**Background**

School teams in a planetary-rover programme need a small rover that tests soil for acidity by remote control. It drives to a spot on a soil bed, wets it, touches it with pH indicator ribbon and shows the colour by video. A small workshop builds each rover to order for one team, three a year. Pupils program, refill and repair it with hand tools.

**Goals**

- Drive at 0.3 m/s over level, loose soil.
- Turn round within a 1.8 m circle.
- Pass over 20 mm stones, and keep every wheel on the ground over a 15 mm step.
- Detect a wall 1 m ahead.
- Carry water for 20 tests of 1.5 ml each, and place the ribbon where the water lands.
- Show the ribbon's colour to the operator.
- Let the camera look all round the horizon and straight down.
- Run for 1 h at an average of 12 W. The schools' chargers serve 7.2 V packs.
- Stop every motor with one switch.

**Constraints**

- Ready for transport, wheels straight: at most 600 mm long, 300 mm wide and 320 mm high.
- Mass at most 3 kg.
- The controller is the schools' NXT brick, 112 x 72 x 40 mm, with its own six AA cells, three motor ports and four sensor ports.
- Pupils must be able to add parts from their construction kit: 8 mm hole pitch, with pins and cross axles of nominally 4.8 mm.
- The camera is the team's wireless one, 23 x 26 x 25 mm and 20 g.
- The ribbon is 7 mm wide.
- Use is on dry days outdoors or on indoor soil beds, in dust and grit.

# The design

**Seven motions and three motor ports**

I count the motions first: drive, steering, ribbon feed, ribbon lift, camera tilt, camera pan and pump. The brick drives three. I give it the three that need a measured angle under load, the feed, the lift and the tilt, each with a kit servo rated at 0.17 N m. The other four go to a drive board that takes orders from a sensor port and runs from a 7.2 V, 2 Ah pack. That pack holds 14.4 Wh, so 12 W lasts 1.2 h.

One switch has to stop both supplies. A two-pole rocker cuts the pack with one pole and the brick's cells with the other.

The layout is a model-truck chassis below and a kit frame above. A vehicle built wholly from kit beams would be easy to alter, but its open gears would run in the soil. A tub keeps most of the dust off the board and pack, and a deck on top gives the kit parts their pin holes.

**Moving 3 kg over loose soil**

I consider skid steering, which needs no knuckles. With a 240 mm wheelbase, turning on the spot drags four tyres sideways: 0.7 x 29.4 N x 0.12 m = 2.5 N m. At a 196 mm track that asks for about 25 N of drive, and the tyres grip with only 21 N. So the front wheels steer, 25 degrees each way. The rear axle then runs on a radius of 240 / tan 25° = 515 mm, and the front corner of the rover sweeps a circle of about 1.5 m.

By the springs' loads at their fitted lengths and the weight of the wheels and axles, about 65% of the rover rests on the front axle. At 3 kg that is 9.6 N on each front wheel and 5.1 N on each rear one. Steering at a standstill costs about 0.7 x 9.6 N x 18 mm = 0.12 N m a wheel, the 18 mm being the distance from kingpin to tyre centre. Two wheels need 0.24 N m. The servo gives 0.15 N m continuously and 0.3 N m at peak, so the driver should steer while rolling. A servo saver gives way at 0.35 N m.

The tyres are bought, 128 mm across and 64 mm wide. With a rolling resistance of 0.15, 3 kg needs 4.4 N, or 0.28 N m at the axle. A 380-size motor drives through 42/12, 40/12 and 42/12, which is 40.8:1, and the axle is rated at 0.3 N m. The margin is thin. At 0.3 m/s the wheels turn at 45 rpm and the motor at about 1,830 rpm, far below its 12,000, so the board throttles it.

At the 0.9 N m peak, the last mesh carries 0.9 / 0.021 = 43 N on module 1 teeth 7.4 mm wide. The two compound gears and the differential case are printed in tough resin, the bevel gears are bought in sintered steel, and bronze bushes carry the case and the steel half shafts.

Each front wheel hangs on a single wishbone with 8 degrees of travel each way. At 68 mm from its pin that gives 9.5 mm up and 9.5 mm down. The rear axle is one rigid housing, hinged across the tub, so the front wheels take all the twist. A 15 mm step moves them 7.5 mm each way. The front spring, 1 mm wire on an 8 mm mean diameter with four coils, has a rate of 4.8 N/mm. At the wheel that is 4.8 x (20/68)² = 0.42 N/mm, so the step shifts 3.1 N, less than the 5.1 N on even a rear wheel.

**Ribbon on the wet spot**

The ribbon arm pivots 107 mm above the soil and carries a 43.2 mm roller 120 mm out. The roller touches level soil when the arm points 45 degrees down. The arm can go on until the roller is 9 mm lower, for a hollow.

A braked spool feeds the ribbon round this tip roller, and a second roller 72 mm behind winds it up. A row of 24-tooth kit gears drives both. Its first gear sits on the arm's pivot, so the row stays in mesh while the arm swings.

The feed motor could ride on the arm and save some of the row. I estimate the arm at 110 g. Even with all of that at the tip it needs 0.13 N m of lift. An 80 g servo halfway along would raise this upper limit to 0.18 N m, past the lift servo's 0.17, and leave no sure margin. So the feed servo stays on the deck. The lift servo stands behind it and works through a 152 mm link with equal 24 mm levers.

For the water, a tank and a tap would be simplest. The tank stands 58 to 92 mm above the nozzle, which gives 1.1 to 1.3 m/s, changing as it empties, and the jet would fall short. Instead a small piston pump pushes air into the tank. Its 6.6 mm bore and 10 mm stroke move 0.34 ml a turn. At 2 m/s, the 0.6 mm jet delivers 0.57 ml/s and lands about 171 mm ahead of the front axle; the roller comes down at 172 mm. The two check valves open at 35 mbar each, and the standing water pulls with only 9 mbar, so they hold it back when the pump stops.

**A camera that looks round and down**

The pan motor, its potentiometer and the camera are carried by two cheeks that tilt 90 degrees forward. I estimate this head and arm at 130 g. All of it at the lens, 110 mm out, would need 0.14 N m. An 8-tooth pinion on a 40-tooth gear gives 5:1 and a rated 0.7 N m. At the servo's rated torque the pinion sees 0.17 / 0.004 = 42 N, so I cut it from stainless steel. The larger gear remains the kit's nylon one: its teeth are thicker at the root, and the tilt itself asks for only a sixth of that load.

The pan motor has no encoder. A three-turn potentiometer, geared 2:1, reads 270 degrees of pan each way. Its lead and the camera's lie in bights behind the head and pay out as it tilts.

The ultrasonic sensor goes on a mast to the left, with its eyes 267 mm up, where neither arm stands in front of it.

**Three a year**

No mould pays at this number. Plain straight beams, axles, pins and most of the arms' gears come from the kit catalogue. I print the other beams flat in ABS and the tub, deck and axle housings in ABS too; the bumper is PETG. Holes printed in ABS are not accurate enough to grip a pin, so they are drilled, reamed or broached afterwards. On the deck, the brick frame and the tail rails, one hole and one slot with 0.3 mm each way take up errors in pin distance.

Assembly runs upward: suspension, steering and board into the tub, then the deck, servos and frame, and then the arms. The ribbon arm is built aside and hung on its pivot; the camera head is also built aside, and closed in between its cheeks on the rover. The tray, brick, pump and tank follow, and the wheels go on last. For service, two screws open the battery door. With the door off, eight screws driven from below release the deck with everything on it once the leads and the water hose are free. A second claw-shaped feeler, like the one beside the tip roller, sits on the camera arm and carries no load.

**Check against the brief**

- 0.3 m/s on loose soil: to be tested. The calculation gives 0.28 of 0.30 N m at 3 kg, but rests on an assumed rolling resistance. Above 0.16, a stronger motor is needed. The wheels have no encoder, so the driver judges distance.
- Turning circle: met, about 1.5 m.
- 20 mm stones: met for a stone between the wheels. The door's screw heads are 33 mm up at ride height and 24 mm at full bump. To climb one, a front wheel needs about 10 N of push, and the other wheels add about 3 N of rolling resistance. Together that is far more than the 7 N of grip at the rear tyres, so the rover needs a run-up; whether one is enough is to be tested. From a standstill it is a miss. Before release, the front wheels must be driven too, so that all four tyres share the push; the model still drives only the rear wheels. To be worked out are a front differential where the steering servo sits, a shaft to it past the pack, and jointed half shafts that pass the kingpins. The motor must also stand the climb: 13 N at the tyres is up to 0.83 N m at the axles, against 0.3 N m rated and 0.9 N m at peak.
- 15 mm step: wheel contact is met, with 19 mm between the front wheels' end positions. Climbing it from a standstill is a miss: one front wheel needs 8 N of push and both need 16 N, against 7 N of rear grip. This too waits for driven front wheels, and for a motor that gives up to 1.1 N m at the axles.
- Wall at 1 m: to be tested over soil. The high sensor may miss low stones.
- Water: met. The tank holds 40 ml, of which about 2 ml stays below the dip tube; 30 ml is asked.
- Ribbon where the water lands: to be tested. The two places agree only at a jet speed of about 2 m/s, so the board must hold the pump near 1.7 turns a second.
- Ribbon colour: to be tested, and the weakest point. The camera's centre line is 53 mm to one side of the ribbon, and the face that touched the soil winds in against the upper roller. The colour must show through the wet ribbon, away from the centre of the picture. Before release I must work out a ribbon path that turns the touched face to the camera.
- Camera all round and straight down: straight down is met, with 90 degrees of tilt. All round is not quite met: the pan is 180 degrees each way, but the mast hides a narrow strip to the rear left. A lower mast would bring the arms in front of the sensor, so before release I ask the team whether turning the rover a little to see that strip will do.
- 1 h at 12 W: met on capacity, 1.2 h; the real draw is to be tested. The pack suits 7.2 V chargers; whether the schools' ones charge NiMH and fit the 5.5 x 2.1 mm jack is to be asked.
- One switch: met by the circuit, as its two poles cut the supplies of all seven motors. The interrupter disc at the brick's cells is still to be drawn.
- Transport size: met, 533 mm long with the arm at its upper stop and 279 mm high. The width is 260 mm over the tyres and about 285 mm over a lead that loops out past the right one. That loop needs a clip.
- 3 kg: 2.5 kg estimated, to be weighed.
- Brick, kit pitch, camera and ribbon: met. The brick and camera are drawn at the sizes asked, the pin holes stand 8 mm apart, and the spool has 9 mm between its inner flanges.
- Dust: to be tested. The drive gears are enclosed, but the gears on both arms are open, and so is the tub where the tie rods pass. Covers for both are to be worked out.
- Refill and repair: the tank's cap pulls out by hand, and screws free the door and deck. How pupils replace pressed and glued parts with hand tools is not shown, and must be settled before release.

design.py (build123d, millimetres) builds the pieces and their assembly, and ends with product, the parts list, where each made piece names the folder of its shop programs. Its other words: bodies: what moves as one, the first standing still; joins: how the copies of a body hold; joints: a tree, each at 0 in the pose drawn; stops: copies that meet at the end of a range; loops: pins that close a linkage; couples: gears, screws, belts and cables; rolls: how it runs on the floor; springs: their two ends; cables: drawn only; order: each copy with the way it comes from, and how far; show: about six seconds of the product at work; along: threaded on before the wire is fixed; yearly: how many are made in a year; spec: the ratings, loads, sizes and flows of such a product; drives: what moves each axis; tools: tool points with their payload. Part 1 of 4:

FILE: design.py
"""Soil-testing rover: a toy truck chassis that carries a ribbon arm, a camera arm, a pump and a sensor mast."""

from math import acos, atan2, copysign, cos, degrees, dist, hypot, pi, radians, sin, tan

from build123d import *

# x runs across, y backward from the front axle, z up from the floor.

# Kit system: the sizes of LEGO Technic beams, pins, cross axles and studs
PITCH = 8
BEAM_WIDE, BEAM_THICK = 7.4, 7.8
PIN_HOLE, COUNTERBORE, COUNTERBORE_DEEP, PIN_LIP, PIN_SLOT = 4.9, 6.2, 0.8, 0.15, 0.3
AXLE_D, AXLE_RIB = 4.7, 1.8
GRIP = 0.04  # axles, pins and studs are this much larger than their holes, which are drilled or broached after printing
LEAD_IN, DRILL_RUN_OUT = 0.3, 2
PLAY = 0.2  # between printed faces that run
GLUE_GAP = 0.1
STUD_D, STUD_HIGH, BRICK_HIGH, BRICK_HOLE_UP = 4.8, 1.7, 9.6, 5.6
BLOCK = 4 * PITCH - PLAY
HALF_BUSH = 3.8
STUB_HEAD, STUB_LONG = 0.7, 15
PRESSURE_ANGLE, BACKLASH, GEAR_SHIFT = 20, 0.16, 0.3
KIT_MODULE, KIT_ADDENDUM, KIT_FACE = 1, 0.9, 4.6
SMALL_TEETH, MIDDLE_TEETH, LARGE_TEETH = 8, 24, 40
BEND_RUN, BEND_RISE = 0.8, 0.6  # bent beams follow a 3-4-5 triangle

# Wheels
TRACK, WHEELBASE = 196, 240
TYRE_R, TYRE_WIDE, TYRE_WALL, TYRE_RIB, LUG_HIGH, LUG_COUNT = 64, 64, 2, 3, 2.2, 16
CARCASS_R, CARCASS_HALF = TYRE_R - LUG_HIGH, TYRE_WIDE / 2 - 0.8
STRETCH = 0.022  # tyres are this share smaller than their seats
RIM_R, RIM_WIDE, RIM_WALL, BEAD_IN, BEAD_OUT, SPOKES = 40, 57, 1.8, 22, 26, 6
HUB_IN, HUB_OUT = -4, 10  # faces of the wheel's hub, from the tyre's middle
SHAFT_D, SPIGOT_D, DRIVE_PIN_D = 6.35, 5, 2  # quarter-inch bright bar
THREAD_D, THREAD_PITCH, THREAD_LONG, RELIEF_D, RELIEF_WIDE = 4, 0.7, 8, 3, 1.5
STEEL_GRIP, END_PLAY, WASHER_THICK, SHAFT_CHAMFER = 0.06, 0.3, 0.8, 0.5
AXLE_Z = TYRE_R

# Tub, deck and what they hold
WALL = 2.4
TUB_Z, RIM_Z, NOSE_Y, WAIST_Y, TAIL_Y = 38, 82, -78, 22, 134
NOSE_HALF, TUB_HALF = 24, 32
DECK_TOP, DECK_FRONT, DECK_REAR = RIM_Z + WALL, -70, 150
SCREW_PILOT, SCREW_CLEAR, BOSS_D = 2.3, 3.2, 7
SMALL_PILOT, SMALL_CLEAR = 1.7, 2.5
INSERT_D, INSERT_LONG, INSERT_THREAD = 4, 6, 3
DECK_SCREWS = [(s * x, y) for x, y in ((18.5, -38), (18.5, 0), (26.5, 27.5), (10, 128.5)) for s in (-1, 1)]
DECK_SCREW_Z, DECK_BOSS_TOP = RIM_Z - 4.6, 87  # driven from below, so that the deck lifts off with all that it carries
PACK, PACK_Y, PACK_PLUG, PACK_PLUG_Y = (51, 87, 15), 78, (8, 14, 4), -8
DOOR_SCREWS = [(0, PACK_Y + s * 48.8) for s in (-1, 1)]
BOARD, BOARD_CORNER, BOARD_Y, BOARD_Z, VOLTS = (56, 80, 1.6), 2, 78, 62, 7.2
BOARD_SCREWS = [(s * 24, t * 36) for s in (-1, 1) for t in (-1, 1)]
SWITCH_Y, SWITCH_Z, SWITCH_CUTOUT, JACK_Y, JACK_THREAD = 78, 73, (19.2, 12.9), 56, 8
HOSE_HOLE, DRAIN_HOLE, REAR_LEAD_HOLE, SIDE_LEAD_HOLE, DECK_LEAD_HOLE = (-2, -40), (0, -64), (-22, 73), (100, 73), (0, 98)
GROMMET_HOLE, GROMMET_BORE, GROMMET_D, LEAD_SLOT = 10, 6, 13, 3
BOARD_PLUGS = {"battery": (13.5, -32), "steering": (-12, -35), "drive": (22, 25), "pan": (22, 6), "pump": (22, -5), "brick": (-11, 33), "pan angle": (-7.5, -8.5)}

# Front suspension and steering
WISHBONE_X, WISHBONE_Z, WISHBONE_WIDE, WISHBONE_TRAVEL = 30, 71, 10, 8  # drawn at ride height; the travel is each way
KINGPIN_X, KNUCKLE_HIGH, KINGPIN_LONG, FORK_THICK, DOWEL_D, DOWEL_GRIP = 80, 16, 26, 5, 3, 0.03
SPRING_X, SPRING_Z, SPRING_FITTED, SPRING_BORE, SPRING_COILS, SPRING_SPIGOT_HIGH = 50, 60, 17, 7, 4, 2.5
SPRING_WIRE, SPRING_FREE, REAR_SPRING_WIRE, REAR_SPRING_FREE = 1, 21.2, 0.8, 20  # each bears its share of the weight at the fitted length
STEER_SERVO, STEER_SERVO_OFFSET, STEER_FLANGE_UP, STEER_SCREW_PITCH = (13, 29, 25), 7, 17, 35
STEER_ARM, HORN_BALL_X, KNUCKLE_BALL_X, HORN_TOP, BALL_UP, BALL_D = 16, 4.5, 75.5, 69.5, 4, 4.8
HORN_THICK, HORN_BOSS, SAVER_D, SAVER_HIGH, TIE_ROD_LONG, LINK_THREAD = 3.6, 5.6, 13, 4.5, 55, 2.5
SPLINE_D, SPLINE_TEETH, SPLINE_TOP = 4.9, 21, -1.2
# Both balls of a tie rod lie in line with the wishbone's pin, so that a bump does not steer the wheel
BALL_Z = HORN_TOP + BALL_UP
TIE_ROD_DIP = atan2(BALL_Z - WISHBONE_Z, WISHBONE_X - HORN_BALL_X)
KNUCKLE_BALL_Z = BALL_Z - (KNUCKLE_BALL_X - HORN_BALL_X) * tan(TIE_ROD_DIP)
TIE_ROD_NOTCH_Z = 66

# Rear axle: X runs backward from the axle, Y up, Z across
DRIVE_MODULE, FINAL_MODULE = 0.8, 1
PINION_TEETH, FIRST_TEETH, SECOND_TEETH, RING_TEETH = 12, 42, 40, 42
SECOND_X = -FINAL_MODULE * (PINION_TEETH + RING_TEETH) / 2
FIRST_X = SECOND_X - DRIVE_MODULE * (PINION_TEETH + SECOND_TEETH) / 2
MOTOR_X = FIRST_X - DRIVE_MODULE * (PINION_TEETH + FIRST_TEETH) / 2
STAGE_Z, STAGE_FACE, FINAL_FACE, STAGE_GAP = (-19.8, -14.6, -9.4), 4.6, 7.4, 0.6
BOX_LEFT, BOX_RIGHT, TUBE_END, TUBE_D = -20.2, 13.6, 89, 15
BOX_SCREWS = [(27, 0), (-16, 26), (-16, -26), (-64, 19), (-64, -19)]
POD_PIVOT, POD_PIN_D, POD_TRAVEL, POD_SPRING_X, POD_SPRING_Y = (-98, -18), 4, 4, 8, 8
MOTOR_D, MOTOR_LONG, MOTOR_SHAFT_D, MOTOR_SHAFT_LONG, MOTOR_SCREW_PITCH = 27.7, 38, 2.3, 13.6, 17
PINION_BORE, PINION_HUB_D, PINION_HUB, PINION_SCREW_D, PINION_SCREW_LONG = 2.35, 7.8, 5, 2.5, 3
PINION_SCREW_Z = STAGE_FACE + PINION_HUB / 2
MOTOR_FLAT, MOTOR_WALL_R, KEY_HOLE_D = 0.3, 12.5, 3.2
SIDE_TEETH, SPIDER_TEETH, BEVEL_FACE = 16, 10, 0.34
CASE_D, CASE_INSIDE, SIDE_BACK, SPIDER_BACK, JOURNAL_D, JOURNAL_DEEP, CASE_SCREW_R, CAP_SKIRT = 33, 21, 7.5, 9.6, 10, 4, 13.4, 1.5
SHAFT_START, SHAFT_FLATS, FLATS_END = DOWEL_D / 2 + PLAY, 4.5, 9.2  # the spider pin takes the half shafts' inward thrust
CLIP_D, CLIP_THICK, CLIP_GROOVE_D, CLIP_GROOVE = 9, 0.7, 4, (3.2, 3.95)  # an E-clip DIN 6799 inside the side gear takes the outward pull
BUSH_FLANGE = 1.5
AXLE_BUSH, CASE_BUSH = (6.5, 9, 12, 8), (10.3, 13, 15, JOURNAL_DEEP)  # bore, seat, flange, length

# Bumper
BUMPER_HALF, BUMPER_Y, BUMPER_TUBE, BUMPER_TOP_Z, BUMPER_LOW_Z = 119, -81, 9, 81, 60
BUMPER_POSTS, BUMPER_RIB_X, BUMPER_RIB_WIDE, HITCH, HITCH_Z = (47, 60, 92, 104), 31.5, 9, 11, 70.5
BUMPER_LOW_SCREWS, BUMPER_TOP_SCREWS = [(s * 6, 46) for s in (-1, 1)], [(s * 17, 72) for s in (-1, 1)]
BUMPER_SCREWS, BUMPER_PLATE, BUMPER_NOSE = BUMPER_LOW_SCREWS + BUMPER_TOP_SCREWS, 4, 9.5
NOZZLE_AT, NOZZLE_DIP, NOZZLE_SWING, NOZZLE_D = (-18, NOSE_Y + 2, 50), 22, 4, 5  # the jet lands where the tip roller comes down

# Servo motors: u runs backward from the hub, v square to it
SERVO_X, HUB_Y, HUB_Z, SLOPE = 3 * PITCH, -88, 107, 12
HUB_R, SERVO_HALF, DRUM_AT, DRUM_R, SERVO_END, SOCKET_V = 11.5, 11.9, (68, 9), 20, 100, 4
LUG_V, FRONT_LUG, REAR_LUG = 16, (16, 24, 32), (64, 72, 80)
SOCKET, PLUG_LONG, LATCH_X, LATCH_TOP, LATCH_BARB, LATCH_CATCH = (9.8, 8.2, 12), 21, (1, 4), 5.7, 0.6, -2  # the NXT's six-way modular socket
SEAM = 0.4
LINK_LONG, CRANK_LONG = 19 * PITCH, 3 * PITCH
LIFT_Y = HUB_Y + LINK_LONG
ARM_HOME, TILT_HOME = -5, -2  # the stops against which the servos' encoders are zeroed

# Deck frame and mast
RAIL_X, RAIL_Y, RAIL_Z = 4 * PITCH, -48, HUB_Z - LUG_V
RAIL_PINS = (RAIL_Y + 2 * PITCH, RAIL_Y + 7 * PITCH)
POST_X, CROSS_Z = 5 * PITCH, 141
NOSE_BEAM_Y, NOSE_BEAM_Z = -74, 86
MAST_X, MAST_Y, MAST_Z, MAST_TOP = -6 * PITCH, -8, RAIL_Z + 6 * PITCH, RAIL_Z + 20 * PITCH
SENSOR_Y = MAST_Y - 5 * PITCH
EYE_X, EYE_Z, EYE_D, SENSOR_HALF, SENSOR_TOP, SENSOR_FACE, SENSOR_END = 17.5, 16.5, 13.5, 27, 27, -15, 30

# Ribbon arm, in the servo's frame
ROLLER_D, ROLLER_WIDE, ROLLER_X, SPOOL_D, SPOOL_WIDE, SPOOL_SEAT_D = 43.2, 22, -24.7, 30.4, 20, 26.4
DRAG_PAD_D, DRAG_PAD_THICK, DRAG_PAD_R, RIBBON_THICK = 7, 2, 12, 0.15
GEAR_STEP = KIT_MODULE * MIDDLE_TEETH
UPPER_U, TIP_U, SPOOL_V, LEG_V = -2 * GEAR_STEP, -5 * GEAR_STEP, 10 * PITCH, GEAR_STEP
CHEEK_X = (-5 * PITCH, -PITCH)
GUSSET_X, GUSSET_U, ROOT_U, SPUR_V = (-4 * PITCH, -2 * PITCH), -2 * PITCH, -5 * PITCH, 2 * PITCH
TRAIN_X, OUTER_X, CLAW_U = -6 * PITCH, -7 * PITCH, -14 * PITCH
CLAW_BOSS = (4, 24)

# Camera arm
TILT_DISTANCE = KIT_MODULE * ((SMALL_TEETH + LARGE_TEETH) / 2 + GEAR_SHIFT)  # the steel pinion's teeth are shifted, the kit gear's are not
TILT_AT = (-TILT_DISTANCE * BEND_RISE, TILT_DISTANCE * BEND_RUN)
CAMERA_X, ELBOW = 28, (-2 * PITCH * BEND_RUN, 2 * PITCH * BEND_RISE)
CHEEK_RELIEF = 1.2
STOP_PIN_AT = (0, -PITCH)  # the hole of the tilt gear that carries the stop pin, so that homing does not twist the arm
CROSS_PILOT_D, CROSS_SINK_D = 3.4, 5.2  # the broach's pilot hole in the steel pinion, and the countersinks that lead the axle in
GEARMOTOR_HIGH, GEARMOTOR_SHAFT_UP, GEARMOTOR_SHAFT, KEEL = 25, 12, 12.3, 8.6
PLATFORM_STEP, PLATFORM_DISC = 10.5, 31
CAMERA, CAMERA_CORNER, CAMERA_Y, LENS_D, BAND_THICK, BAND_Y = (23, 26, 25), 3.5, -5, 15, 1.2, 4.6

# A three-turn potentiometer behind the pan motor reads the pan angle; its own stops lie at 270 degrees of pan each way
POT_TEETH, POT_D, POT_LONG, POT_BUSH_D, POT_BUSH_LONG, POT_SHAFT_D, POT_FLAT, POT_SHAFT_LONG = 20, 22.2, 19, 10, 8, 6, 1.5, 18
POT_DISTANCE, POT_UP, POT_FOOT = KIT_MODULE * (POT_TEETH + LARGE_TEETH) / 2, 9, 3.5

# Brick, tray and pump
BRICK, BRICK_X, BRICK_Y, PORT_UP, BRICK_HOLES_UP = (112, 72, 40), 22, 118, 29, 25
MOTOR_PORTS, SENSOR_PORTS = (24, 9, -6), (22.5, 7.5, -7.5, -22.5)
BRICK_SEAT = RIM_Z + BEAM_THICK
BRICK_Z, BRICK_TOP = BRICK_SEAT + BRICK[1] / 2, BRICK_SEAT + BRICK[1]
BRICK_PINS = [(BRICK_X + BRICK_HOLES_UP, BRICK_Y + s * 3 * PITCH) for s in (-1, 1)]
BRICK_HOLE, BRICK_SLOT = BRICK_PINS  # the front pins place the brick; the rear ones stand in slots
PILLAR, PILLARS = 10, [(16.8, 84), (16.8, 112)]
TAIL_RAIL_X, TAIL_RAIL_Y = (-5 * PITCH, 1.5 * PITCH), LIFT_Y + REAR_LUG[0]
TAIL_KNEE = (3 * PITCH * (1 + BEND_RISE), 3 * PITCH * BEND_RUN)
TRAY_PINS = [(TAIL_RAIL_Y + TAIL_KNEE[0] + n * PITCH, RAIL_Z + TAIL_KNEE[1]) for n in (4, 7)]
TRAY_LUG_X = [x - PITCH for x in TAIL_RAIL_X]
TRAY_TOP, TRAY_FRONT, TRAY_REAR = 106, 192, 276
TANK, TANK_AT, NECK_BORE, NECK_HIGH, TANK_WALL = (40, 36, 38), (-27, 254), 16, 8, 1.6
BLOCK_CELL, BLOCK_CELL_AT = (17.5, 26.5, 48.5), (-14, 212)
PUMP_MOTOR_X, PUMP_Y, PUMP_Z = 28, 256, TRAY_TOP + BRICK_HIGH + GEARMOTOR_SHAFT_UP
PUMP_CRANK_X = PUMP_MOTOR_X + GEARMOTOR_SHAFT - BEAM_THICK / 2
PUMP_SPAN, PUMP_THROW, PUMP_BORE, BARREL_D, BARREL_FLOOR, BARREL_END = 7 * PITCH, 5, 6.6, 11, 8, 44  # 0.34 ml a turn
PLUNGER_D, PLUNGER_LONG, PLUNGER_EYE, RING_AT, RING_GROOVE_WIDE, PLUNGER_RING = 6.35, 37, 4, 3, 2, (4, 1.5)
VALVE_AT, VALVE_STEM, VALVE_SEAT, CRANK_PIN_LONG = 11, 5, 9, 18

ON_BASE = (Align.CENTER, Align.CENTER, Align.MIN)
FROM_TOP = (Align.CENTER, Align.CENTER, Align.MAX)
CUT = Mode.SUBTRACT


# ---------------------------------------------------------------- places

def side(x, y, z, angle=0):
    """A piece whose Z lies across the rover; its X points backward, raised by angle."""
    return Plane((x, y, z), x_dir=(0, 1, 0), z_dir=(1, 0, 0)).location * Rot(0, 0, angle)


def front(x, y, z):
    """A piece whose Z points forward and whose Y points up."""
    return Plane((x, y, z), x_dir=(1, 0, 0), z_dir=(0, -1, 0)).location


def sloped(x, u, v, angle=0):
    """A place in the frame of the two front servos and the ribbon arm."""
    return side(x, HUB_Y, HUB_Z, SLOPE) * Pos(u, v) * Rot(0, 0, angle)


def pod(x, y=0, z=0, angle=0):
    """A place in the frame of the rear axle."""
    return side(z, WHEELBASE + x, AXLE_Z + y, angle)


def at(place, x=0, y=0, z=0):
    return [round(v, 3) for v in (place * Pos(x, y, z)).position]


def meshed(angle, teeth, other_teeth, toward):
    """The angle at which a gear lying in the direction toward meshes with one that stands at angle."""
    return toward + 180 + 180 / other_teeth - (angle - toward) * teeth / other_teeth


FLIP = Rot(180, 0, 0)
TILT_Y, TILT_Z = at(sloped(0, *TILT_AT))[1:]
ELBOW_Y, ELBOW_Z = TILT_Y + ELBOW[0], TILT_Z + ELBOW[1]
HEAD_Z = ELBOW_Z + 6 * PITCH
PAN_Y = ELBOW_Y - BRICK_HOLE_UP + BRICK_HIGH + GEARMOTOR_SHAFT_UP
PLATFORM_Z = HEAD_Z + BLOCK / 2 + GEARMOTOR_SHAFT - BEAM_THICK / 2
CAMERA_Z = PLATFORM_Z + PLATFORM_STEP + BEAM_THICK / 2
LEG_ANGLE = degrees(atan2(ELBOW[1], ELBOW[0]))
TILT_HUB_ANGLE = meshed(LEG_ANGLE, LARGE_TEETH, SMALL_TEETH, degrees(atan2(HUB_Z - TILT_Z, HUB_Y - TILT_Y)))
POT_PLACE = Pos(CAMERA_X, PAN_Y + POT_DISTANCE, HEAD_Z + POT_UP)
SECOND_ANGLE = meshed(0, RING_TEETH, PINION_TEETH, 180)
FIRST_ANGLE = meshed(SECOND_ANGLE, SECOND_TEETH, PINION_TEETH, 180)
MOTOR_ANGLE = 90 + meshed(FIRST_ANGLE, FIRST_TEETH, PINION_TEETH, 180) % (360 / PINION_TEETH)


# ---------------------------------------------------------------- features that many pieces share

def slab(x0, x1, y0, y1, z0, z1, mode=Mode.ADD):
    with Locations(((x0 + x1) / 2, (y0 + y1) / 2, (z0 + z1) / 2)):
        Box(abs(x1 - x0), abs(y1 - y0), abs(z1 - z0), mode=mode)


def rod(d, z0, z1, spots=((0, 0),), mode=Mode.ADD, place=Location()):
    """Round bosses or holes along Z of place."""
    with Locations(*[place * Pos(x, y, (z0 + z1) / 2) for x, y in spots]):
        Cylinder(d / 2, abs(z1 - z0), mode=mode)


def prism(sketch, z0, z1, mode=Mode.ADD, place=Location()):
    extrude(place * Pos(0, 0, z0) * sketch, z1 - z0, dir=Plane(place).z_dir, mode=mode)


def outline(points, radius=0):
    with BuildSketch() as sketch:
        Polygon(*points, align=None)
        if radius:
            fillet(sketch.vertices(), radius)
    return sketch.sketch


def turned(points, mode=Mode.ADD, place=Location()):
    """Revolves a section of (radius, z) about Z of place."""
    revolve(place * Plane.XZ.location * outline(points), Axis(place), mode=mode)


def stadium(path, wide=BEAM_WIDE):
    """The outline of a beam along a path."""
    with BuildSketch() as sketch:
        for a, b in zip(path, path[1:]):
            with Locations(((a[0] + b[0]) / 2, (a[1] + b[1]) / 2)):
                SlotCenterToCenter(dist(a, b), wide, rotation=degrees(atan2(b[1] - a[1], b[0] - a[0])))
    return sketch.sketch


def cross(more=0):
    """The section of a cross axle."""
    with BuildSketch() as sketch:
        Rectangle(2 * AXLE_D, AXLE_RIB + more)
        Rectangle(AXLE_RIB + more, 2 * AXLE_D)
        Circle((AXLE_D + more) / 2, mode=Mode.INTERSECT)
    return sketch.sketch


def cross_hole(place=Location(), long=BEAM_THICK):
    """A cross hole with a lead-in at each end."""
    prism(cross(), -long / 2, long / 2, CUT, place)
    for s in (-1, 1):
        loft([place * Pos(0, 0, s * (long / 2 - deep)) * cross(2 * (LEAD_IN - deep)) for deep in (0, LEAD_IN)], ruled=True, mode=CUT)


def cross_bar(z0, z1, place=Location()):
    """A length of cross axle with a lead-in at each end."""
    sections = ((z0, LEAD_IN), (z0 + LEAD_IN, 0), (z1 - LEAD_IN, 0), (z1, LEAD_IN))
    loft([place * Pos(0, 0, z) * cross(GRIP - 2 * less) for z, less in sections], ruled=True)


def bore(d, mouth, end, spots=((0, 0),), place=Location(), through=False):
    """Holes along Z of place, with a lead-in at their mouth, and at their end too if they go through."""
    r, step = d / 2, LEAD_IN if end > mouth else -LEAD_IN
    far = [(r, end - step), (r + LEAD_IN, end)] if through else [(r, end)]
    for spot in spots:
        turned([(0, mouth), (r + LEAD_IN, mouth), (r, mouth + step), *far, (0, end)], CUT, place * Pos(*spot))


def spigot(place, more):
    """A seat along Z of place for a spring's end coil."""
    r = (SPRING_BORE + more) / 2
    turned([(0, 0), (r, 0), (r, SPRING_SPIGOT_HIGH - 2 * LEAD_IN), (r - 2 * LEAD_IN, SPRING_SPIGOT_HIGH), (0, SPRING_SPIGOT_HIGH)], place=place)


def pin_holes(spots, place=Location()):
    """Counterbored holes through one beam's thickness."""
    half = BEAM_THICK / 2
    rod(PIN_HOLE, -half, half, spots, CUT, place)
    for s in (-1, 1):
        rod(COUNTERBORE, s * half, s * (half - COUNTERBORE_DEEP), spots, CUT, place)


def pin_slot(place):
    """A pin hole drawn out along X of place: it grips across, and takes up the scatter in the distance to the next pin"""
    half, path = BEAM_THICK / 2, [(-PIN_SLOT, 0), (PIN_SLOT, 0)]
    prism(stadium(path, PIN_HOLE), -half, half, CUT, place)
    for z in (-half, half - COUNTERBORE_DEEP):
        prism(stadium(path, COUNTERBORE), z, z + COUNTERBORE_DEEP, CUT, place)


def on_pitch(path):
    """The hole places along a path: its corners, and each pitch between them."""
    spots = [path[0]]
    for a, b in zip(path, path[1:]):
        long = dist(a, b)
        steps = range(1, int(long / PITCH + 0.01))
        spots += [tuple(p + (q - p) * n * PITCH / long for p, q in zip(a, b)) for n in steps] + [b]
    return spots


def pin_spots(path, *but):
    return [p for p in on_pitch(path) if all(dist(p, q) > 1 for q in but)]


def beam(path, keyed=(), blank=()):
    """A beam along path with pin holes on the pitch, cross holes at keyed and no hole at blank."""
    spots = pin_spots(path, *keyed, *blank)
    with BuildPart() as part:
        extrude(stadium(path), BEAM_THICK / 2, both=True)
        if spots:
            pin_holes(spots)
        for spot in keyed:
            cross_hole(Pos(*spot))
    return part.part


def straight(holes):
    return [(0, 0), ((holes - 1) * PITCH, 0)]


def moulded_beam(holes):
    """A catalogue beam: both faces are cored out between the holes, down to a web."""
    with BuildSketch() as pocket:
        Rectangle(PITCH, BEAM_WIDE - 1.8)
        with GridLocations(PITCH, 0, 2, 1):
            Circle(BEAM_WIDE / 2 - 0.2, mode=CUT)
    with BuildPart() as part:
        add(beam(straight(holes)))
        extrude([Pos((n + 0.5) * PITCH, 0, z) * pocket.face() for n in range(holes - 1) for z in (-BEAM_THICK / 2, 0.5)], BEAM_THICK / 2 - 0.5, dir=(0, 0, 1), mode=CUT)
    return part.part


def half_tooth(teeth, module, shift, rise):
    """Half the angle that an involute tooth fills at rise above its pitch circle."""
    pressure, pitch_r = radians(PRESSURE_ANGLE), teeth * module / 2
    there = acos(min(1, pitch_r * cos(pressure) / (pitch_r + rise)))
    thick = pi / 2 + 2 * shift * tan(pressure) - BACKLASH / 2 / module
    return thick / teeth + tan(pressure) - pressure - tan(there) + there


def toothed(teeth, flank):
    """A gear's outline from four (radius, half angle) points of its flank, root first."""
    upper = [(r * cos(a), r * sin(a)) for r, a in flank]
    lower = [(x, -y) for x, y in upper]
    with BuildSketch() as tooth:
        with BuildLine():
            for points in (upper, lower):
                Polyline((0, 0), *points[:2])
                ThreePointArc(*points[1:])
            Line(upper[-1], lower[-1])
        make_face()
    with BuildSketch() as sketch:
        Circle(flank[0][0])
        with PolarLocations(0, teeth):
            add(tooth.sketch)
    return sketch.sketch


def flank_rises(teeth, module, shift, addendum):
    root, tip = (shift - 1.25) * module, (shift + addendum) * module
    base = max(root + 0.2 * module, teeth * module / 2 * (cos(radians(PRESSURE_ANGLE)) - 1))
    return root, base, (base + tip) / 2, tip


def spur(teeth, module, shift=0, addendum=1):
    rises = flank_rises(teeth, module, shift, addendum)
    return toothed(teeth, [(teeth * module / 2 + r, half_tooth(teeth, module, shift, r)) for r in rises])


def bevel(teeth, mate, back, hole):
    """A straight bevel gear of module 1 with its apex at the origin, and its back face at z = back."""
    cone, pitch_r, pitch_z = atan2(teeth, mate), teeth / 2, mate / 2
    virtual, small = teeth / cos(cone), 1 - BEVEL_FACE
    rises = flank_rises(virtual, 1, 0, KIT_ADDENDUM)
    heel = [(pitch_r + r * cos(cone), pitch_z - r * sin(cone)) for r in rises]
    section = toothed(teeth, [(r / z, half_tooth(virtual, 1, 0, rise) / cos(cone)) for (r, z), rise in zip(heel, rises)])
    (root_r, root_z), (tip_r, tip_z) = heel[0], heel[-1]
    with BuildPart() as part:
        loft([Pos(0, 0, z) * section.scale(z) for z in (1, back)], ruled=True)
        turned([(0, small * root_z), (small * root_r, small * root_z), (small * (tip_r + cos(cone)), small * (tip_z - sin(cone))),
                (tip_r + cos(cone), tip_z - sin(cone)), (root_r - 0.3 * cos(cone), root_z + 0.3 * sin(cone)), (root_r - 1, back), (0, back)], Mode.INTERSECT)
        prism(hole, 0, back, CUT)
    return part.part


def socket(place):
    """An NXT six-way socket, its mouth on XY of place, with a keyway and a ledge for the plug's latch."""
    keyway = [(0, 0), (LATCH_TOP + 0.1, 0), (LATCH_TOP + 0.1, LATCH_CATCH), (LATCH_TOP + 0.9, LATCH_CATCH), (LATCH_TOP + 0.9, -PITCH), (LATCH_TOP + 0.1, -SOCKET[2]), (0, -SOCKET[2])]
    with Locations(place):
        Box(*SOCKET, align=FROM_TOP, mode=CUT)
    prism(outline(keyway), LATCH_X[0] - 0.1, LATCH_X[1] + 0.1, CUT, place * Plane.YZ.location)


def stud_spots(rows=(-1.5, 1.5)):
    return [(x * PITCH, y * PITCH) for x in rows for y in (-1.5, -0.5, 0.5, 1.5)]


# ---------------------------------------------------------------- wheels

def tyre_section(crown_r, half):
    """The tyre's section from bead to bead: X is the radius. The crown is domed from each side of its rib."""
    shoulder_r, belly_r = (crown_r ** 2 - (half - TYRE_RIB) ** 2) ** 0.5, RIM_R + 7
    seat, bead = RIM_R * (1 - STRETCH), BEAD_OUT
    with BuildSketch(Plane.XZ) as sketch:
        with BuildLine():
            for s in (-1, 1):
                RadiusArc((crown_r, s * TYRE_RIB), (shoulder_r, s * half), -s * crown_r)
                Polyline((shoulder_r, s * half), (belly_r, s * half), (RIM_R + 2.5, s * bead), (seat, s * bead))
            Line((crown_r, -TYRE_RIB), (crown_r, TYRE_RIB))
            Line((seat, -bead), (seat, bead))
        make_face()
        fillet([v for v in sketch.vertices() if abs(v.Y) > half - 0.1], 4)
    return sketch.sketch


def tyre_room(more=0):
    """The section of the air inside the tyre; its shoulders are round, so that it strips off the mould's core."""
    crown_r, bead, shoulder_z = CARCASS_R - TYRE_WALL + more, BEAD_OUT - 2.5 + more, 19
    shoulder_r = (crown_r ** 2 - (shoulder_z - TYRE_RIB) ** 2) ** 0.5
    with BuildSketch(Plane.XZ) as sketch:
        with BuildLine():
            for s in (-1, 1):
                RadiusArc((crown_r, s * TYRE_RIB), (shoulder_r, s * shoulder_z), -s * crown_r)
                ThreePointArc((shoulder_r, s * shoulder_z), (RIM_R + 10, s * (bead + 3.5)), (RIM_R + 3, s * bead))
                Line((RIM_R + 3, s * bead), (RIM_R - 2, s * bead))
            Line((crown_r, -TYRE_RIB), (crown_r, TYRE_RIB))
            Line((RIM_R - 2, -bead), (RIM_R - 2, bead))
        make_face()
    return sketch.sketch


def make_tyre():
    """A hollow tyre: a centre rib, and on each side a rim guard and slanting lugs that take turns with pairs of blocks."""
    long_lug = [(-4, 4.5), (1, 4.5), (3, 8), (4, 15), (11, 34), (4, 34), (-4, 16), (-7, 12), (-7, 8)]
    blocks = [[(-5, 5), (2, 5), (2, 13.5), (-4, 13.5)], [(-2.5, 18), (4.5, 18), (9.5, 34), (2.5, 34)]]
    step = 360 / LUG_COUNT
    with BuildPart() as part:
        extrude([(Rot(0, 0, (n + s / 4 + turn) * step) * Plane.YZ.offset(TYRE_R - 12).location * outline([(a, s * z) for a, z in points[::s]])).face()
                 for n in range(LUG_COUNT) for s in (-1, 1) for points, turn in ((long_lug, 0), (blocks[0], 0.5), (blocks[1], 0.5))], 13)
        revolve(tyre_section(TYRE_R, TYRE_WIDE / 2), Axis.Z, mode=Mode.INTERSECT)
        revolve(tyre_section(CARCASS_R, CARCASS_HALF), Axis.Z)
        turned([(CARCASS_R - 1, 0.2 - TYRE_RIB), (TYRE_R, 0.4 - TYRE_RIB), (TYRE_R, TYRE_RIB - 0.4), (CARCASS_R - 1, TYRE_RIB - 0.2)])
        for s in (-1, 1):
            turned([(RIM_R + r, s * z) for r, z in ((2.8, BEAD_OUT - 0.5), (2.8, CARCASS_HALF), (4, CARCASS_HALF), (4, BEAD_OUT))][::s])
        revolve(tyre_room(), Axis.Z, mode=CUT)
    return part.part


def make_rim():
    """Z points outward. A slot in the hub takes the rear shafts' drive pin."""
    half, inside = RIM_WIDE / 2, RIM_R - RIM_WALL
    seat = [(RIM_R, BEAD_IN - 3), (RIM_R + 1.5, BEAD_IN - 1.5), (RIM_R + 1.5, BEAD_IN), (RIM_R, BEAD_IN + 1.5), (RIM_R, BEAD_OUT), (RIM_R + 2.2, BEAD_OUT), (RIM_R + 2.2, half), (inside, half)]
    with BuildPart() as part:
        turned([(r, -z) for r, z in seat[::-1]] + seat)
        rod(17, HUB_IN, half)
        for n in range(SPOKES):
            prism(outline([(7, half), (7, HUB_OUT), (inside + 0.5, half - 7), (inside + 0.5, half)]), -3, 3, place=Rot(0, 0, 360 * n / SPOKES) * Plane.XZ.location)
        rod(12.5, HUB_OUT, half, mode=CUT)
        rod(SHAFT_D + PLAY, HUB_IN, HUB_OUT, mode=CUT)
        slab(-6.3, 6.3, -(DRIVE_PIN_D + PLAY) / 2, (DRIVE_PIN_D + PLAY) / 2, HUB_IN, HUB_IN + DRIVE_PIN_D + PLAY / 2, CUT)
    return part.part


def threaded_end(shoulder):
    """(radius, z) of a wheel shaft's outer end: shoulder, relief and thread."""
    journal, thread, c, end = SHAFT_D / 2, THREAD_D / 2, SHAFT_CHAMFER, shoulder + THREAD_LONG
    return [(journal, shoulder - 0.3), (journal - 0.3, shoulder), (RELIEF_D / 2, shoulder), (RELIEF_D / 2, shoulder + RELIEF_WIDE),
            (thread, shoulder + RELIEF_WIDE), (thread, end - c), (thread - c, end)]


SPIGOT_START, SPIGOT_END, SPIGOT_R = KINGPIN_X + 3, TRACK / 2 + HUB_IN - PLAY, (SPIGOT_D + STEEL_GRIP) / 2
FRONT_SHOULDER, REAR_SHOULDER = TRACK / 2 + HUB_OUT + END_PLAY, TRACK / 2 + HUB_OUT
STUB_AXLE = [(SPIGOT_R - SHAFT_CHAMFER, SPIGOT_START), (SPIGOT_R, SPIGOT_START + SHAFT_CHAMFER), (SPIGOT_R, SPIGOT_END), (SHAFT_D / 2, SPIGOT_END), *threaded_end(FRONT_SHOULDER)]
HALF_SHAFT = [(SHAFT_D / 2 - SHAFT_CHAMFER, SHAFT_START), (SHAFT_D / 2, SHAFT_START + SHAFT_CHAMFER), *threaded_end(REAR_SHOULDER)]
DRIVE_PIN_X = TRACK / 2 + HUB_IN + DRIVE_PIN_D / 2


def shaft(profile):
    turned([(0, profile[0][1]), *profile, (0, profile[-1][1])])


def make_stub_axle():
    """Its spigot is knurled, and pressed into the knuckle."""
    with BuildPart() as part:
        shaft(STUB_AXLE)
    return part.part


def make_half_shaft():
    """Two flats drive it from the side gear, an E-clip keeps it there, and a cross pin drives the wheel."""
    with BuildPart() as part:
        shaft(HALF_SHAFT)
        turned([(r, CLIP_GROOVE[n]) for r, n in ((CLIP_GROOVE_D / 2, 0), (SHAFT_D, 0), (SHAFT_D, 1), (CLIP_GROOVE_D / 2, 1))], CUT)
        for s in (-1, 1):
            slab(-SHAFT_D, SHAFT_D, s * SHAFT_FLATS / 2, s * SHAFT_D, 0, FLATS_END, CUT)
        rod(DRIVE_PIN_D, -SHAFT_D, SHAFT_D, [(0, DRIVE_PIN_X)], CUT, Plane.XZ.location)
    return part.part


# ---------------------------------------------------------------- tub, deck and bumper

NOZZLE_PLACE = Pos(*NOZZLE_AT) * Rot(0, 0, -NOZZLE_SWING) * Rot(90 + NOZZLE_DIP, 0, 0)
JACK_PLACE = Plane((-TUB_HALF, JACK_Y, SWITCH_Z), x_dir=(0, 1, 0), z_dir=(-1, 0, 0)).location
STEER_SCREWS = [(0, -STEER_SERVO_OFFSET + s * STEER_SCREW_PITCH / 2) for s in (-1, 1)]
POD_HALF = BOX_RIGHT + WALL
GROMMET_PLACES = [front(REAR_LEAD_HOLE[0], TAIL_Y, REAR_LEAD_HOLE[1]) * Rot(0, 180, 0), side(TUB_HALF, *SIDE_LEAD_HOLE)]


def tub_plan(inset=0, nose=NOSE_Y, tail=TAIL_Y):
    right = [(NOSE_HALF - inset, nose + inset), (NOSE_HALF - inset, WAIST_Y + inset), (TUB_HALF - inset, WAIST_Y + inset), (TUB_HALF - inset, tail - inset)]
    return outline(right + [(-x, y) for x, y in right[::-1]], 2)


def make_tub():
    floor, roof = TUB_Z + WALL, SPRING_Z + SPRING_FITTED
    cheek_in, cheek_out = WISHBONE_WIDE / 2 + PLAY, 9
    tower = [(NOSE_HALF - 1, WISHBONE_Z - 17), (WISHBONE_X + 5, WISHBONE_Z - 5), (SPRING_X + 6, roof), (SPRING_X + 6, RIM_Z), (NOSE_HALF - 1, RIM_Z)]
    ear_x = BUMPER_RIB_X + BUMPER_RIB_WIDE / 2
    ear = [(NOSE_HALF - 2, NOSE_Y), (ear_x, NOSE_Y), (ear_x, NOSE_Y + WALL), (NOSE_HALF, NOSE_Y + 16), (NOSE_HALF - 2, NOSE_Y + 16)]
    pivot_y, pivot_z = WHEELBASE + POD_PIVOT[0], AXLE_Z + POD_PIVOT[1]
    with BuildPart() as part:
        prism(tub_plan(), TUB_Z, RIM_Z)
        prism(tub_plan(WALL), floor, RIM_Z, CUT)
        for s in (-1, 1):
            # spring towers, which also carry the wishbones' pins
            for t in (-1, 1):
                prism(outline([(s * x, z) for x, z in tower[::s]]), t * cheek_in, t * cheek_out, place=Plane.XZ.location)
            slab(s * (SPRING_X - 6), s * (SPRING_X + 6), -cheek_in, cheek_in, roof, RIM_Z)
            spigot(Pos(s * SPRING_X, 0, roof) * FLIP, GRIP)
            bore(DOWEL_D - DOWEL_GRIP, cheek_out, -cheek_out, [(s * WISHBONE_X, WISHBONE_Z)], Plane.XZ.location)
            # two ears back the bumper's rib; the reamer for the wishbone's pin passes between them
            for z in (BUMPER_LOW_Z - 4, RIM_Z - 8):
                prism(outline([(s * x, y) for x, y in ear[::s]]), z, z + 8)
            # notch for the tie rod
            slab(s * (NOSE_HALF - 4), s * (NOSE_HALF + 1), cheek_out + 1, WAIST_Y - 2, TIE_ROD_NOTCH_Z, RIM_Z, CUT)
            # ear and spring spigot of the rear axle
            prism(outline([(TAIL_Y - 1, TUB_Z), (pivot_y + 6, TUB_Z), (pivot_y + 6, pivot_z + 5), (TAIL_Y - 1, pivot_z + 16)]), s * (POD_HALF + PLAY), s * (POD_HALF + 5), place=side(0, 0, 0))
            spigot(Pos(s * POD_SPRING_X, TAIL_Y, AXLE_Z + POD_SPRING_Y) * Rot(-90, 0, 0), GRIP)
        bore(POD_PIN_D - DOWEL_GRIP, POD_HALF + 5, -POD_HALF - 5, [(pivot_y, pivot_z)], side(0, 0, 0))
        # battery bay: two bars hold the pack down and carry the board
        with Locations((0, PACK_Y, TUB_Z)):
            Box(PACK[0] + 2 * END_PLAY, PACK[1] + 2 * END_PLAY, WALL, align=ON_BASE, mode=CUT)
        for x, y in BOARD_SCREWS[:2]:
            slab(-TUB_HALF + 1, TUB_HALF - 1, BOARD_Y + y - 3.5, BOARD_Y + y + 3.5, TUB_Z + PACK[2] + END_PLAY, BOARD_Z - 4)
        board_screws = [(x, BOARD_Y + y) for x, y in BOARD_SCREWS]
        rod(BOSS_D, BOARD_Z - 4, BOARD_Z, board_screws)
        rod(SCREW_PILOT, TUB_Z + PACK[2], BOARD_Z, board_screws, CUT)
        for x, y in DOOR_SCREWS:
            slab(-BOSS_D, BOSS_D, y - 5, y + 5, floor, floor + 9)
        slab(-NOSE_HALF, NOSE_HALF, WAIST_Y, WAIST_Y + WALL, floor, floor + 9)
        rod(INSERT_D, TUB_Z, TUB_Z + INSERT_LONG + 1, DOOR_SCREWS, CUT)
        # towers for the deck's screws, each filled in to the walls beside it
        tower_r = (BOSS_D + 1) / 2
        rod(2 * tower_r, floor, RIM_Z, DECK_SCREWS)
        for x, y in DECK_SCREWS:
            if y < WAIST_Y + PITCH:
                slab(x, x + copysign(tower_r, x), y - tower_r, y + tower_r, floor, RIM_Z)
            if y > WAIST_Y:
                slab(x - tower_r, x + tower_r, y, y + copysign(tower_r, y - PACK_Y), floor, RIM_Z)
        rod(SMALL_CLEAR, DECK_SCREW_Z, RIM_Z, DECK_SCREWS, CUT)
        rod(5, TUB_Z, DECK_SCREW_Z, DECK_SCREWS, CUT)
        rod(4, TUB_Z, floor, [DRAIN_HOLE], CUT)
        rod(5, floor, floor + STEER_FLANGE_UP, STEER_SCREWS)
        for x, y in STEER_SCREWS:
            slab(x, NOSE_HALF - 1, y - WALL / 2, y + WALL / 2, floor, floor + STEER_FLANGE_UP)
        rod(SMALL_PILOT, floor + STEER_FLANGE_UP - 9, floor + STEER_FLANGE_UP, STEER_SCREWS, CUT)
        rod(BOSS_D, -NOSE_Y - 1, -NOSE_Y - 10, BUMPER_SCREWS, place=Plane.XZ.location)
        rod(SCREW_PILOT, -NOSE_Y, -NOSE_Y - 10, BUMPER_SCREWS, CUT, Plane.XZ.location)
        rod(NOZZLE_D + 4, -2.5, 2, place=NOZZLE_PLACE)
        slab(-NOSE_HALF, NOSE_HALF, NOSE_Y - 5, NOSE_Y, TUB_Z, RIM_Z, CUT)
        rod(NOZZLE_D, -3, 6, mode=CUT, place=NOZZLE_PLACE)
        # main switch, charging socket, and the ways out for the leads, which drop in through slots
        with Locations((WALL / 2 - TUB_HALF, SWITCH_Y, SWITCH_Z)):
            Box(WALL, *SWITCH_CUTOUT, mode=CUT)
        rod(JACK_THREAD + PLAY, -WALL, 0, mode=CUT, place=JACK_PLACE)
        for place in GROMMET_PLACES:
            rod(GROMMET_HOLE, -WALL, 0, mode=CUT, place=place)
            prism(stadium([(0, 0), (0, RIM_Z - SIDE_LEAD_HOLE[1])], LEAD_SLOT), -WALL, 0, CUT, place)
    return part.part


DECK_PIN_HOLES = [
    *[(side(s * SERVO_X, 0, 0), [*[at(sloped(0, u, -LUG_V))[1:] for u in REAR_LUG[::2]], *[(y, RAIL_Z) for y in RAIL_PINS]]) for s in (-1, 1)],
    (side(-SERVO_X, LIFT_Y, RAIL_Z), [(u, 0) for u in REAR_LUG]),
    (side(TAIL_RAIL_X[1] + PITCH, LIFT_Y, RAIL_Z), [(u, 0) for u in REAR_LUG[::2]]),
    (front(0, DECK_FRONT + BEAM_THICK / 2, NOSE_BEAM_Z), [(s * PITCH, 0) for s in (-1, 1)]),
    (Pos(0, 0, BRICK_SEAT - BEAM_THICK / 2), [BRICK_HOLE]),
]
DECK_SLOT = Pos(*BRICK_SLOT, BRICK_SEAT - BEAM_THICK / 2) * Rot(0, 0, 90)


def deck_lug(x, top):
    """A plate that stands on the deck, with its upper corners at (y, z)."""
    prism(outline([(top[0][0], DECK_TOP - 1), (top[-1][0], DECK_TOP - 1), *top[::-1]]), -BEAM_THICK / 2, BEAM_THICK / 2, place=side(x, 0, 0))


def make_deck():
    """Closes the tub, and gives the kit frame and the brick their pin holes, which are drilled in one jig."""
    lug_top, r, half = RAIL_Z + BEAM_WIDE / 2, BEAM_WIDE / 2, BEAM_THICK / 2
    pylon_top = [at(sloped(0, u, r - LUG_V))[1:] for u in (REAR_LUG[0] - 5, REAR_LUG[2] + 5)]
    lift_top = [(LIFT_Y + REAR_LUG[0] - 5, lug_top), (LIFT_Y + REAR_LUG[2] + 5, lug_top)]
    stop_face = [tuple(at(side(0, LIFT_Y, HUB_Z, SLOPE + ARM_HOME), r, v)[1:]) for v in (21, 12)]
    with BuildPart() as part:
        prism(tub_plan(0, DECK_FRONT, DECK_REAR), RIM_Z, DECK_TOP)
        for s in (-1, 1):
            slab(s * (NOSE_HALF - 3), s * (SERVO_X + half), RAIL_PINS[0] - 5, RAIL_PINS[1] + 5, RIM_Z, DECK_TOP)
            deck_lug(s * SERVO_X, [(RAIL_PINS[0] - 5, lug_top), *map(tuple, pylon_top), (RAIL_PINS[1] + 5, lug_top)])
            slab(s * 4, s * 12, DECK_FRONT, DECK_FRONT + BEAM_THICK, RIM_Z, NOSE_BEAM_Z + 4.5)
        deck_lug(-SERVO_X, lift_top)
        deck_lug(TAIL_RAIL_X[1] + PITCH, lift_top)
        # post that stops the lift crank at the ribbon arm's home
        prism(outline([(LIFT_Y + 6, RIM_Z), (LIFT_Y + 22, RIM_Z), (LIFT_Y + 9, stop_face[0][1]), *stop_face, (LIFT_Y + 6, HUB_Z + 6)]), 0.5 - half, half - 0.5, place=side(-PITCH, 0, 0))
        # two feet carry the brick, and two pillars its frame
        for x, y in BRICK_PINS:
            prism(stadium([(TUB_HALF - 4, y), (x + 2, y)], 12), RIM_Z, BRICK_SEAT)
        with Locations(*[(x, y, RIM_Z) for x, y in PILLARS]):
            Box(PILLAR, PILLAR, BRICK_TOP + PLAY - RIM_Z, align=ON_BASE)
        rod(INSERT_D, BRICK_TOP + PLAY - INSERT_LONG - 1, BRICK_TOP + PLAY, PILLARS, CUT)
        for place, spots in DECK_PIN_HOLES:
            pin_holes(spots, place)
            rod(PIN_HOLE, -half - DRILL_RUN_OUT, half + DRILL_RUN_OUT, spots, CUT, place)
        pin_slot(DECK_SLOT)
        rod(6, DECK_TOP, DECK_BOSS_TOP, DECK_SCREWS)
        for x, y in DECK_SCREWS[:4]:
            slab(x, copysign(SERVO_X, x), y - 3, y + 3, DECK_TOP, DECK_BOSS_TOP)
        rod(SMALL_PILOT, RIM_Z, DECK_BOSS_TOP + PLAY, DECK_SCREWS, CUT)
        rod(7, RIM_Z, DECK_TOP, [HOSE_HOLE], CUT)
        rod(GROMMET_HOLE, RIM_Z, DECK_TOP, [DECK_LEAD_HOLE], CUT)
    return part.part


def make_battery_door():
    with BuildPart() as part:
        with BuildSketch():
            RectangleRounded(2 * TUB_HALF - 4, PACK[1] + 22, 5)
        extrude(amount=-WALL)
        rod(SCREW_CLEAR, -WALL, 0, [(x, y - PACK_Y) for x, y in DOOR_SCREWS], CUT)
    return part.part


def make_bumper():
    """X across, Y up, Z forward from its flat back."""
    tube_z, rib_in = NOSE_Y - BUMPER_Y, BUMPER_RIB_X - BUMPER_RIB_WIDE / 2
    rib = [(32, 0), (91, 0), (91, 3), (86, 9), (74, 11), (60, 10), (32, 4)]
    middle = [(rib_in, 0), (rib_in, BUMPER_NOSE - 1), (21, BUMPER_NOSE - 1), (21, BUMPER_NOSE - 2.5), (11, BUMPER_NOSE)]
    with BuildPart() as part:
        for y in (BUMPER_TOP_Z, BUMPER_LOW_Z):
            for s in (-1, 1):
                rod(BUMPER_TUBE, s * BUMPER_RIB_X, s * (BUMPER_HALF - BUMPER_TUBE / 2), [(y, tube_z)], place=Plane.YZ.location)
                with Locations(Pos(s * (BUMPER_HALF - BUMPER_TUBE / 2), y, tube_z) * Rot(0, 90, 0)):
                    Sphere(BUMPER_TUBE / 2)
        rod(5, -BUMPER_LOW_Z, -BUMPER_TOP_Z, [(s * x, tube_z - 1.2) for x in BUMPER_POSTS for s in (-1, 1)], place=Plane.XZ.location)
        for s in (-1, 1):
            prism(outline([(s * x, y) for x, y in [(56, BUMPER_LOW_Z), (62, 36), (103, 36), (107, BUMPER_LOW_Z)][::s]], 2), 0, 3.5)
            prism(outline([(s * x, y) for x, y in [(60, 55), (64.2, 38.5), (100.8, 38.5), (103.5, 55)][::s]], 1), 2.7, 3.5, CUT)
            prism(outline(rib), s * rib_in, s * (rib_in + BUMPER_RIB_WIDE), place=Plane.YZ.location)
        prism(outline(middle + [(-x, z) for x, z in middle[::-1]]), 2 - BUMPER_LOW_Z, -BUMPER_TOP_Z - 1, place=Plane.XZ.location)
        slab(-13, 13, TUB_Z, BUMPER_LOW_Z, 0, BUMPER_PLATE)
        with Locations((0, HITCH_Z, BUMPER_PLATE)):
            Box(HITCH + 3, HITCH + 3, BUMPER_NOSE - 1, align=ON_BASE)
            Box(HITCH, HITCH, BUMPER_NOSE - 1, align=ON_BASE, mode=CUT)
        slab(-BUMPER_HALF, BUMPER_HALF, 0, 100, -5, 0, CUT)
        rod(SCREW_CLEAR, 0, BUMPER_PLATE, BUMPER_SCREWS, CUT)
        rod(6.2, BUMPER_PLATE / 2, BUMPER_PLATE, BUMPER_LOW_SCREWS, CUT)
        rod(6.2, BUMPER_PLATE, BUMPER_NOSE, BUMPER_TOP_SCREWS, CUT)
    return part.part


NOZZLE = [(1.3, -9), (1.7, -6.5), (1.4, -6.5), (1.4, -3), (NOZZLE_D / 2 - 0.4, -3), ((NOZZLE_D - GLUE_GAP) / 2, -2.5), ((NOZZLE_D - GLUE_GAP) / 2, 4), (1.4, 6.5)]
JET_D, NOZZLE_BORE, NOZZLE_BORE_END = 0.6, 1.6, 3  # 0.57 ml a second leave the jet at 2 m a second


def make_nozzle():
    """Its barb takes a 4 x 2.5 hose."""
    with BuildPart() as part:
        shaft(NOZZLE)
        Hole(JET_D / 2)
        turned([(0, NOZZLE[0][1]), (NOZZLE_BORE / 2, NOZZLE[0][1]), (NOZZLE_BORE / 2, NOZZLE_BORE_END), (0, NOZZLE_BORE_END + 0.3)], CUT)
    return part.part


def make_drive_board():
    with BuildPart() as part:
        with BuildSketch():
            RectangleRounded(*BOARD[:2], BOARD_CORNER)
        extrude(amount=BOARD[2])
        rod(SCREW_CLEAR, 0, BOARD[2], BOARD_SCREWS, CUT)
    return part.part

# ---------------------------------------------------------------- suspension and steering

def heel(reach, up, travel):
    """How far a stop at height up stands from its pivot, to meet a wall at reach after travel degrees."""
    return (reach - up * sin(radians(travel))) / cos(radians(travel))


KINGPIN_TOP = AXLE_Z + KNUCKLE_HIGH / 2 + PLAY + FORK_THICK


def make_wishbone():
    """X outward from its pin, Y up. Two heels stop it on the tub's wall, and the kingpin stands on the floor of its hole."""
    wall, kingpin, seat = WISHBONE_X - NOSE_HALF, KINGPIN_X - WISHBONE_X, SPRING_Z - WISHBONE_Z
    low, high = (AXLE_Z - WISHBONE_Z + s * (KNUCKLE_HIGH / 2 + PLAY) for s in (-1, 1))
    bump, droop, tip, top, bottom = -heel(wall, 8, WISHBONE_TRAVEL), -heel(wall, 13, WISHBONE_TRAVEL), kingpin + 4.5, high + FORK_THICK, low - FORK_THICK - 2
    points = [(droop, -13), (12, bottom), (tip, bottom), (tip, low), (37, low), (37, high), (tip, high), (tip, top), (32, top), (32, seat + 4),
              (28, seat), (13, seat), (6, 1), (3, 8), (bump, 8), (bump, 6), (droop, 4)]
    with BuildPart() as part:
        extrude(outline(points), WISHBONE_WIDE / 2, both=True)
        spigot(Pos(SPRING_X - WISHBONE_X, seat) * Rot(-90, 0, 0), -PLAY)
        bore(DOWEL_D - DOWEL_GRIP, top, top - KINGPIN_LONG, place=Pos(kingpin, 0) * Rot(-90, 0, 0))
        bore(DOWEL_D + PLAY, WISHBONE_WIDE / 2, -WISHBONE_WIDE / 2, through=True)
    return part.part


def knuckle(hand):
    """Z along the kingpin, from the wheel's axis; the stub axle points to hand X."""
    half, boss_end = KNUCKLE_HIGH / 2, SPIGOT_END - KINGPIN_X
    ball, arm_top = (hand * (KNUCKLE_BALL_X - KINGPIN_X), STEER_ARM), KNUCKLE_BALL_Z - BALL_UP - AXLE_Z
    with BuildPart() as part:
        rod(10, -half, half)
        slab(0, hand * boss_end, -5, 5, -half, SPIGOT_D / 2 + 3)
        prism(stadium([(0, 0), ball], 7), -half, arm_top)
        bore(SPIGOT_D, hand * boss_end, hand * 2.5, place=Plane.YZ.location)
        bore(DOWEL_D + PLAY, half, -half, through=True)
        rod(2, -half, arm_top, [ball], CUT)
    return part.part


def make_right_knuckle():
    return knuckle(1)


def make_left_knuckle():
    return knuckle(-1)


def coil(wire):
    """The envelope of a coil spring, at its fitted length."""
    with BuildPart() as part:
        rod(SPRING_BORE + 2 * wire, 0, SPRING_FITTED)
        Hole(SPRING_BORE / 2)
    return part.part


def make_spring():
    return coil(SPRING_WIRE)


def make_rear_spring():
    return coil(REAR_SPRING_WIRE)


def make_steering_servo():
    wide, long, high = STEER_SERVO
    with BuildPart() as part:
        with BuildSketch():
            with Locations((0, -STEER_SERVO_OFFSET)):
                RectangleRounded(wide, long, 1.5)
        extrude(amount=high)
        slab(-wide / 2, wide / 2, STEER_SCREWS[0][1] - 2.5, STEER_SCREWS[1][1] + 2.5, STEER_FLANGE_UP, STEER_FLANGE_UP + 2)
        rod(SMALL_CLEAR, STEER_FLANGE_UP, STEER_FLANGE_UP + 2, STEER_SCREWS, CUT)
        rod(5.1, high - 5, high, mode=CUT)
    return part.part


HORN_BALLS = [(s * HORN_BALL_X, STEER_ARM) for s in (-1, 1)]


def spline(more=0):
    """The section of the servo's serrated output."""
    corners = [(SPLINE_D / 2 + more - 0.25 * (n % 2), pi * n / SPLINE_TEETH) for n in range(2 * SPLINE_TEETH)]
    return outline([(r * cos(a), r * sin(a)) for r, a in corners])


def make_steering_horn():
    """A servo saver: its split ring lets the arm give way when a wheel is knocked."""
    with BuildPart() as part:
        for ball in HORN_BALLS:
            prism(stadium([(0, 0), ball], 6.5), -HORN_THICK, 0)
        rod(SAVER_D, -HORN_THICK, SAVER_HIGH)
        rod(6.5, -HORN_BOSS, 0, HORN_BALLS)
        prism(spline(0.02), -HORN_THICK, SPLINE_TOP, CUT)
        rod(6, 0, SAVER_HIGH, mode=CUT)
        slab(-1, 1, -SAVER_D, 1.5 - SAVER_D / 2, 0, SAVER_HIGH, CUT)
        Hole(1.4)
        rod(2, -HORN_BOSS, 0, HORN_BALLS, CUT)
    return part.part


def make_steering_output():
    with BuildPart() as part:
        rod(5, TUB_Z + WALL + STEER_SERVO[2] - 4.9 - HORN_TOP, -HORN_THICK - PLAY)
        prism(spline(), -HORN_THICK - PLAY, SPLINE_TOP)
        rod(2.5, -8, 0, mode=CUT)
    return part.part


def make_ball_stud():
    """A key drives it from above, through the open cup."""
    with BuildPart() as part:
        Sphere(BALL_D / 2)
        rod(2.4, -BALL_UP, 0)
        with BuildSketch(Plane.XY.offset(-BALL_UP)):
            RegularPolygon(2.5, 6)
        extrude(amount=1.2)
        rod(LINK_THREAD, -BALL_UP - 5, -BALL_UP)
        with BuildSketch(Plane.XY.offset(BALL_D / 2)):
            RegularPolygon(0.75, 6, major_radius=False)
        extrude(amount=-2, mode=CUT)
    return part.part


CUP_THREAD_FROM = ((KNUCKLE_BALL_X - HORN_BALL_X) / cos(TIE_ROD_DIP) - TIE_ROD_LONG) / 2


def make_ball_cup():
    with BuildPart() as part:
        rod(7, -1.5, 1.5)
        rod(3, 0, 6, place=Plane.YZ.location)
        rod(4.6, 5, 14, place=Plane.YZ.location)
        Sphere(BALL_D / 2 + 0.03, mode=CUT)
        rod(LINK_THREAD, CUP_THREAD_FROM - 1.5, 14, mode=CUT, place=Plane.YZ.location)
    return part.part


# ---------------------------------------------------------------- rear axle

MOTOR_SCREWS = [(MOTOR_X, s * MOTOR_SCREW_PITCH / 2) for s in (-1, 1)]
GEAR_PINS = [(FIRST_X, 0), (SECOND_X, 0)]
CASE_SCREWS = [(0, s * CASE_SCREW_R) for s in (-1, 1)]
CASE_FACE, CASE_END = SIDE_BACK + PLAY, SIDE_BACK + PLAY + WALL
KEY_HOLE = Pos(MOTOR_X, 0, STAGE_Z[0] + PINION_SCREW_Z) * Rot(0, 0, MOTOR_ANGLE) * Rot(0, 90, 0)


def gearbox_plan(more):
    with BuildSketch() as sketch:
        Circle(23 + more)
        for x, r in ((FIRST_X, 18.6), (MOTOR_X, MOTOR_WALL_R)):
            with Locations((x, 0)):
                Circle(r + more)
        add(outline([(x, s * (r + more)) for s in (1, -1) for x, r in ((0, 23), (FIRST_X, 18.6), (MOTOR_X, MOTOR_WALL_R))[::s]]))
    return sketch.sketch
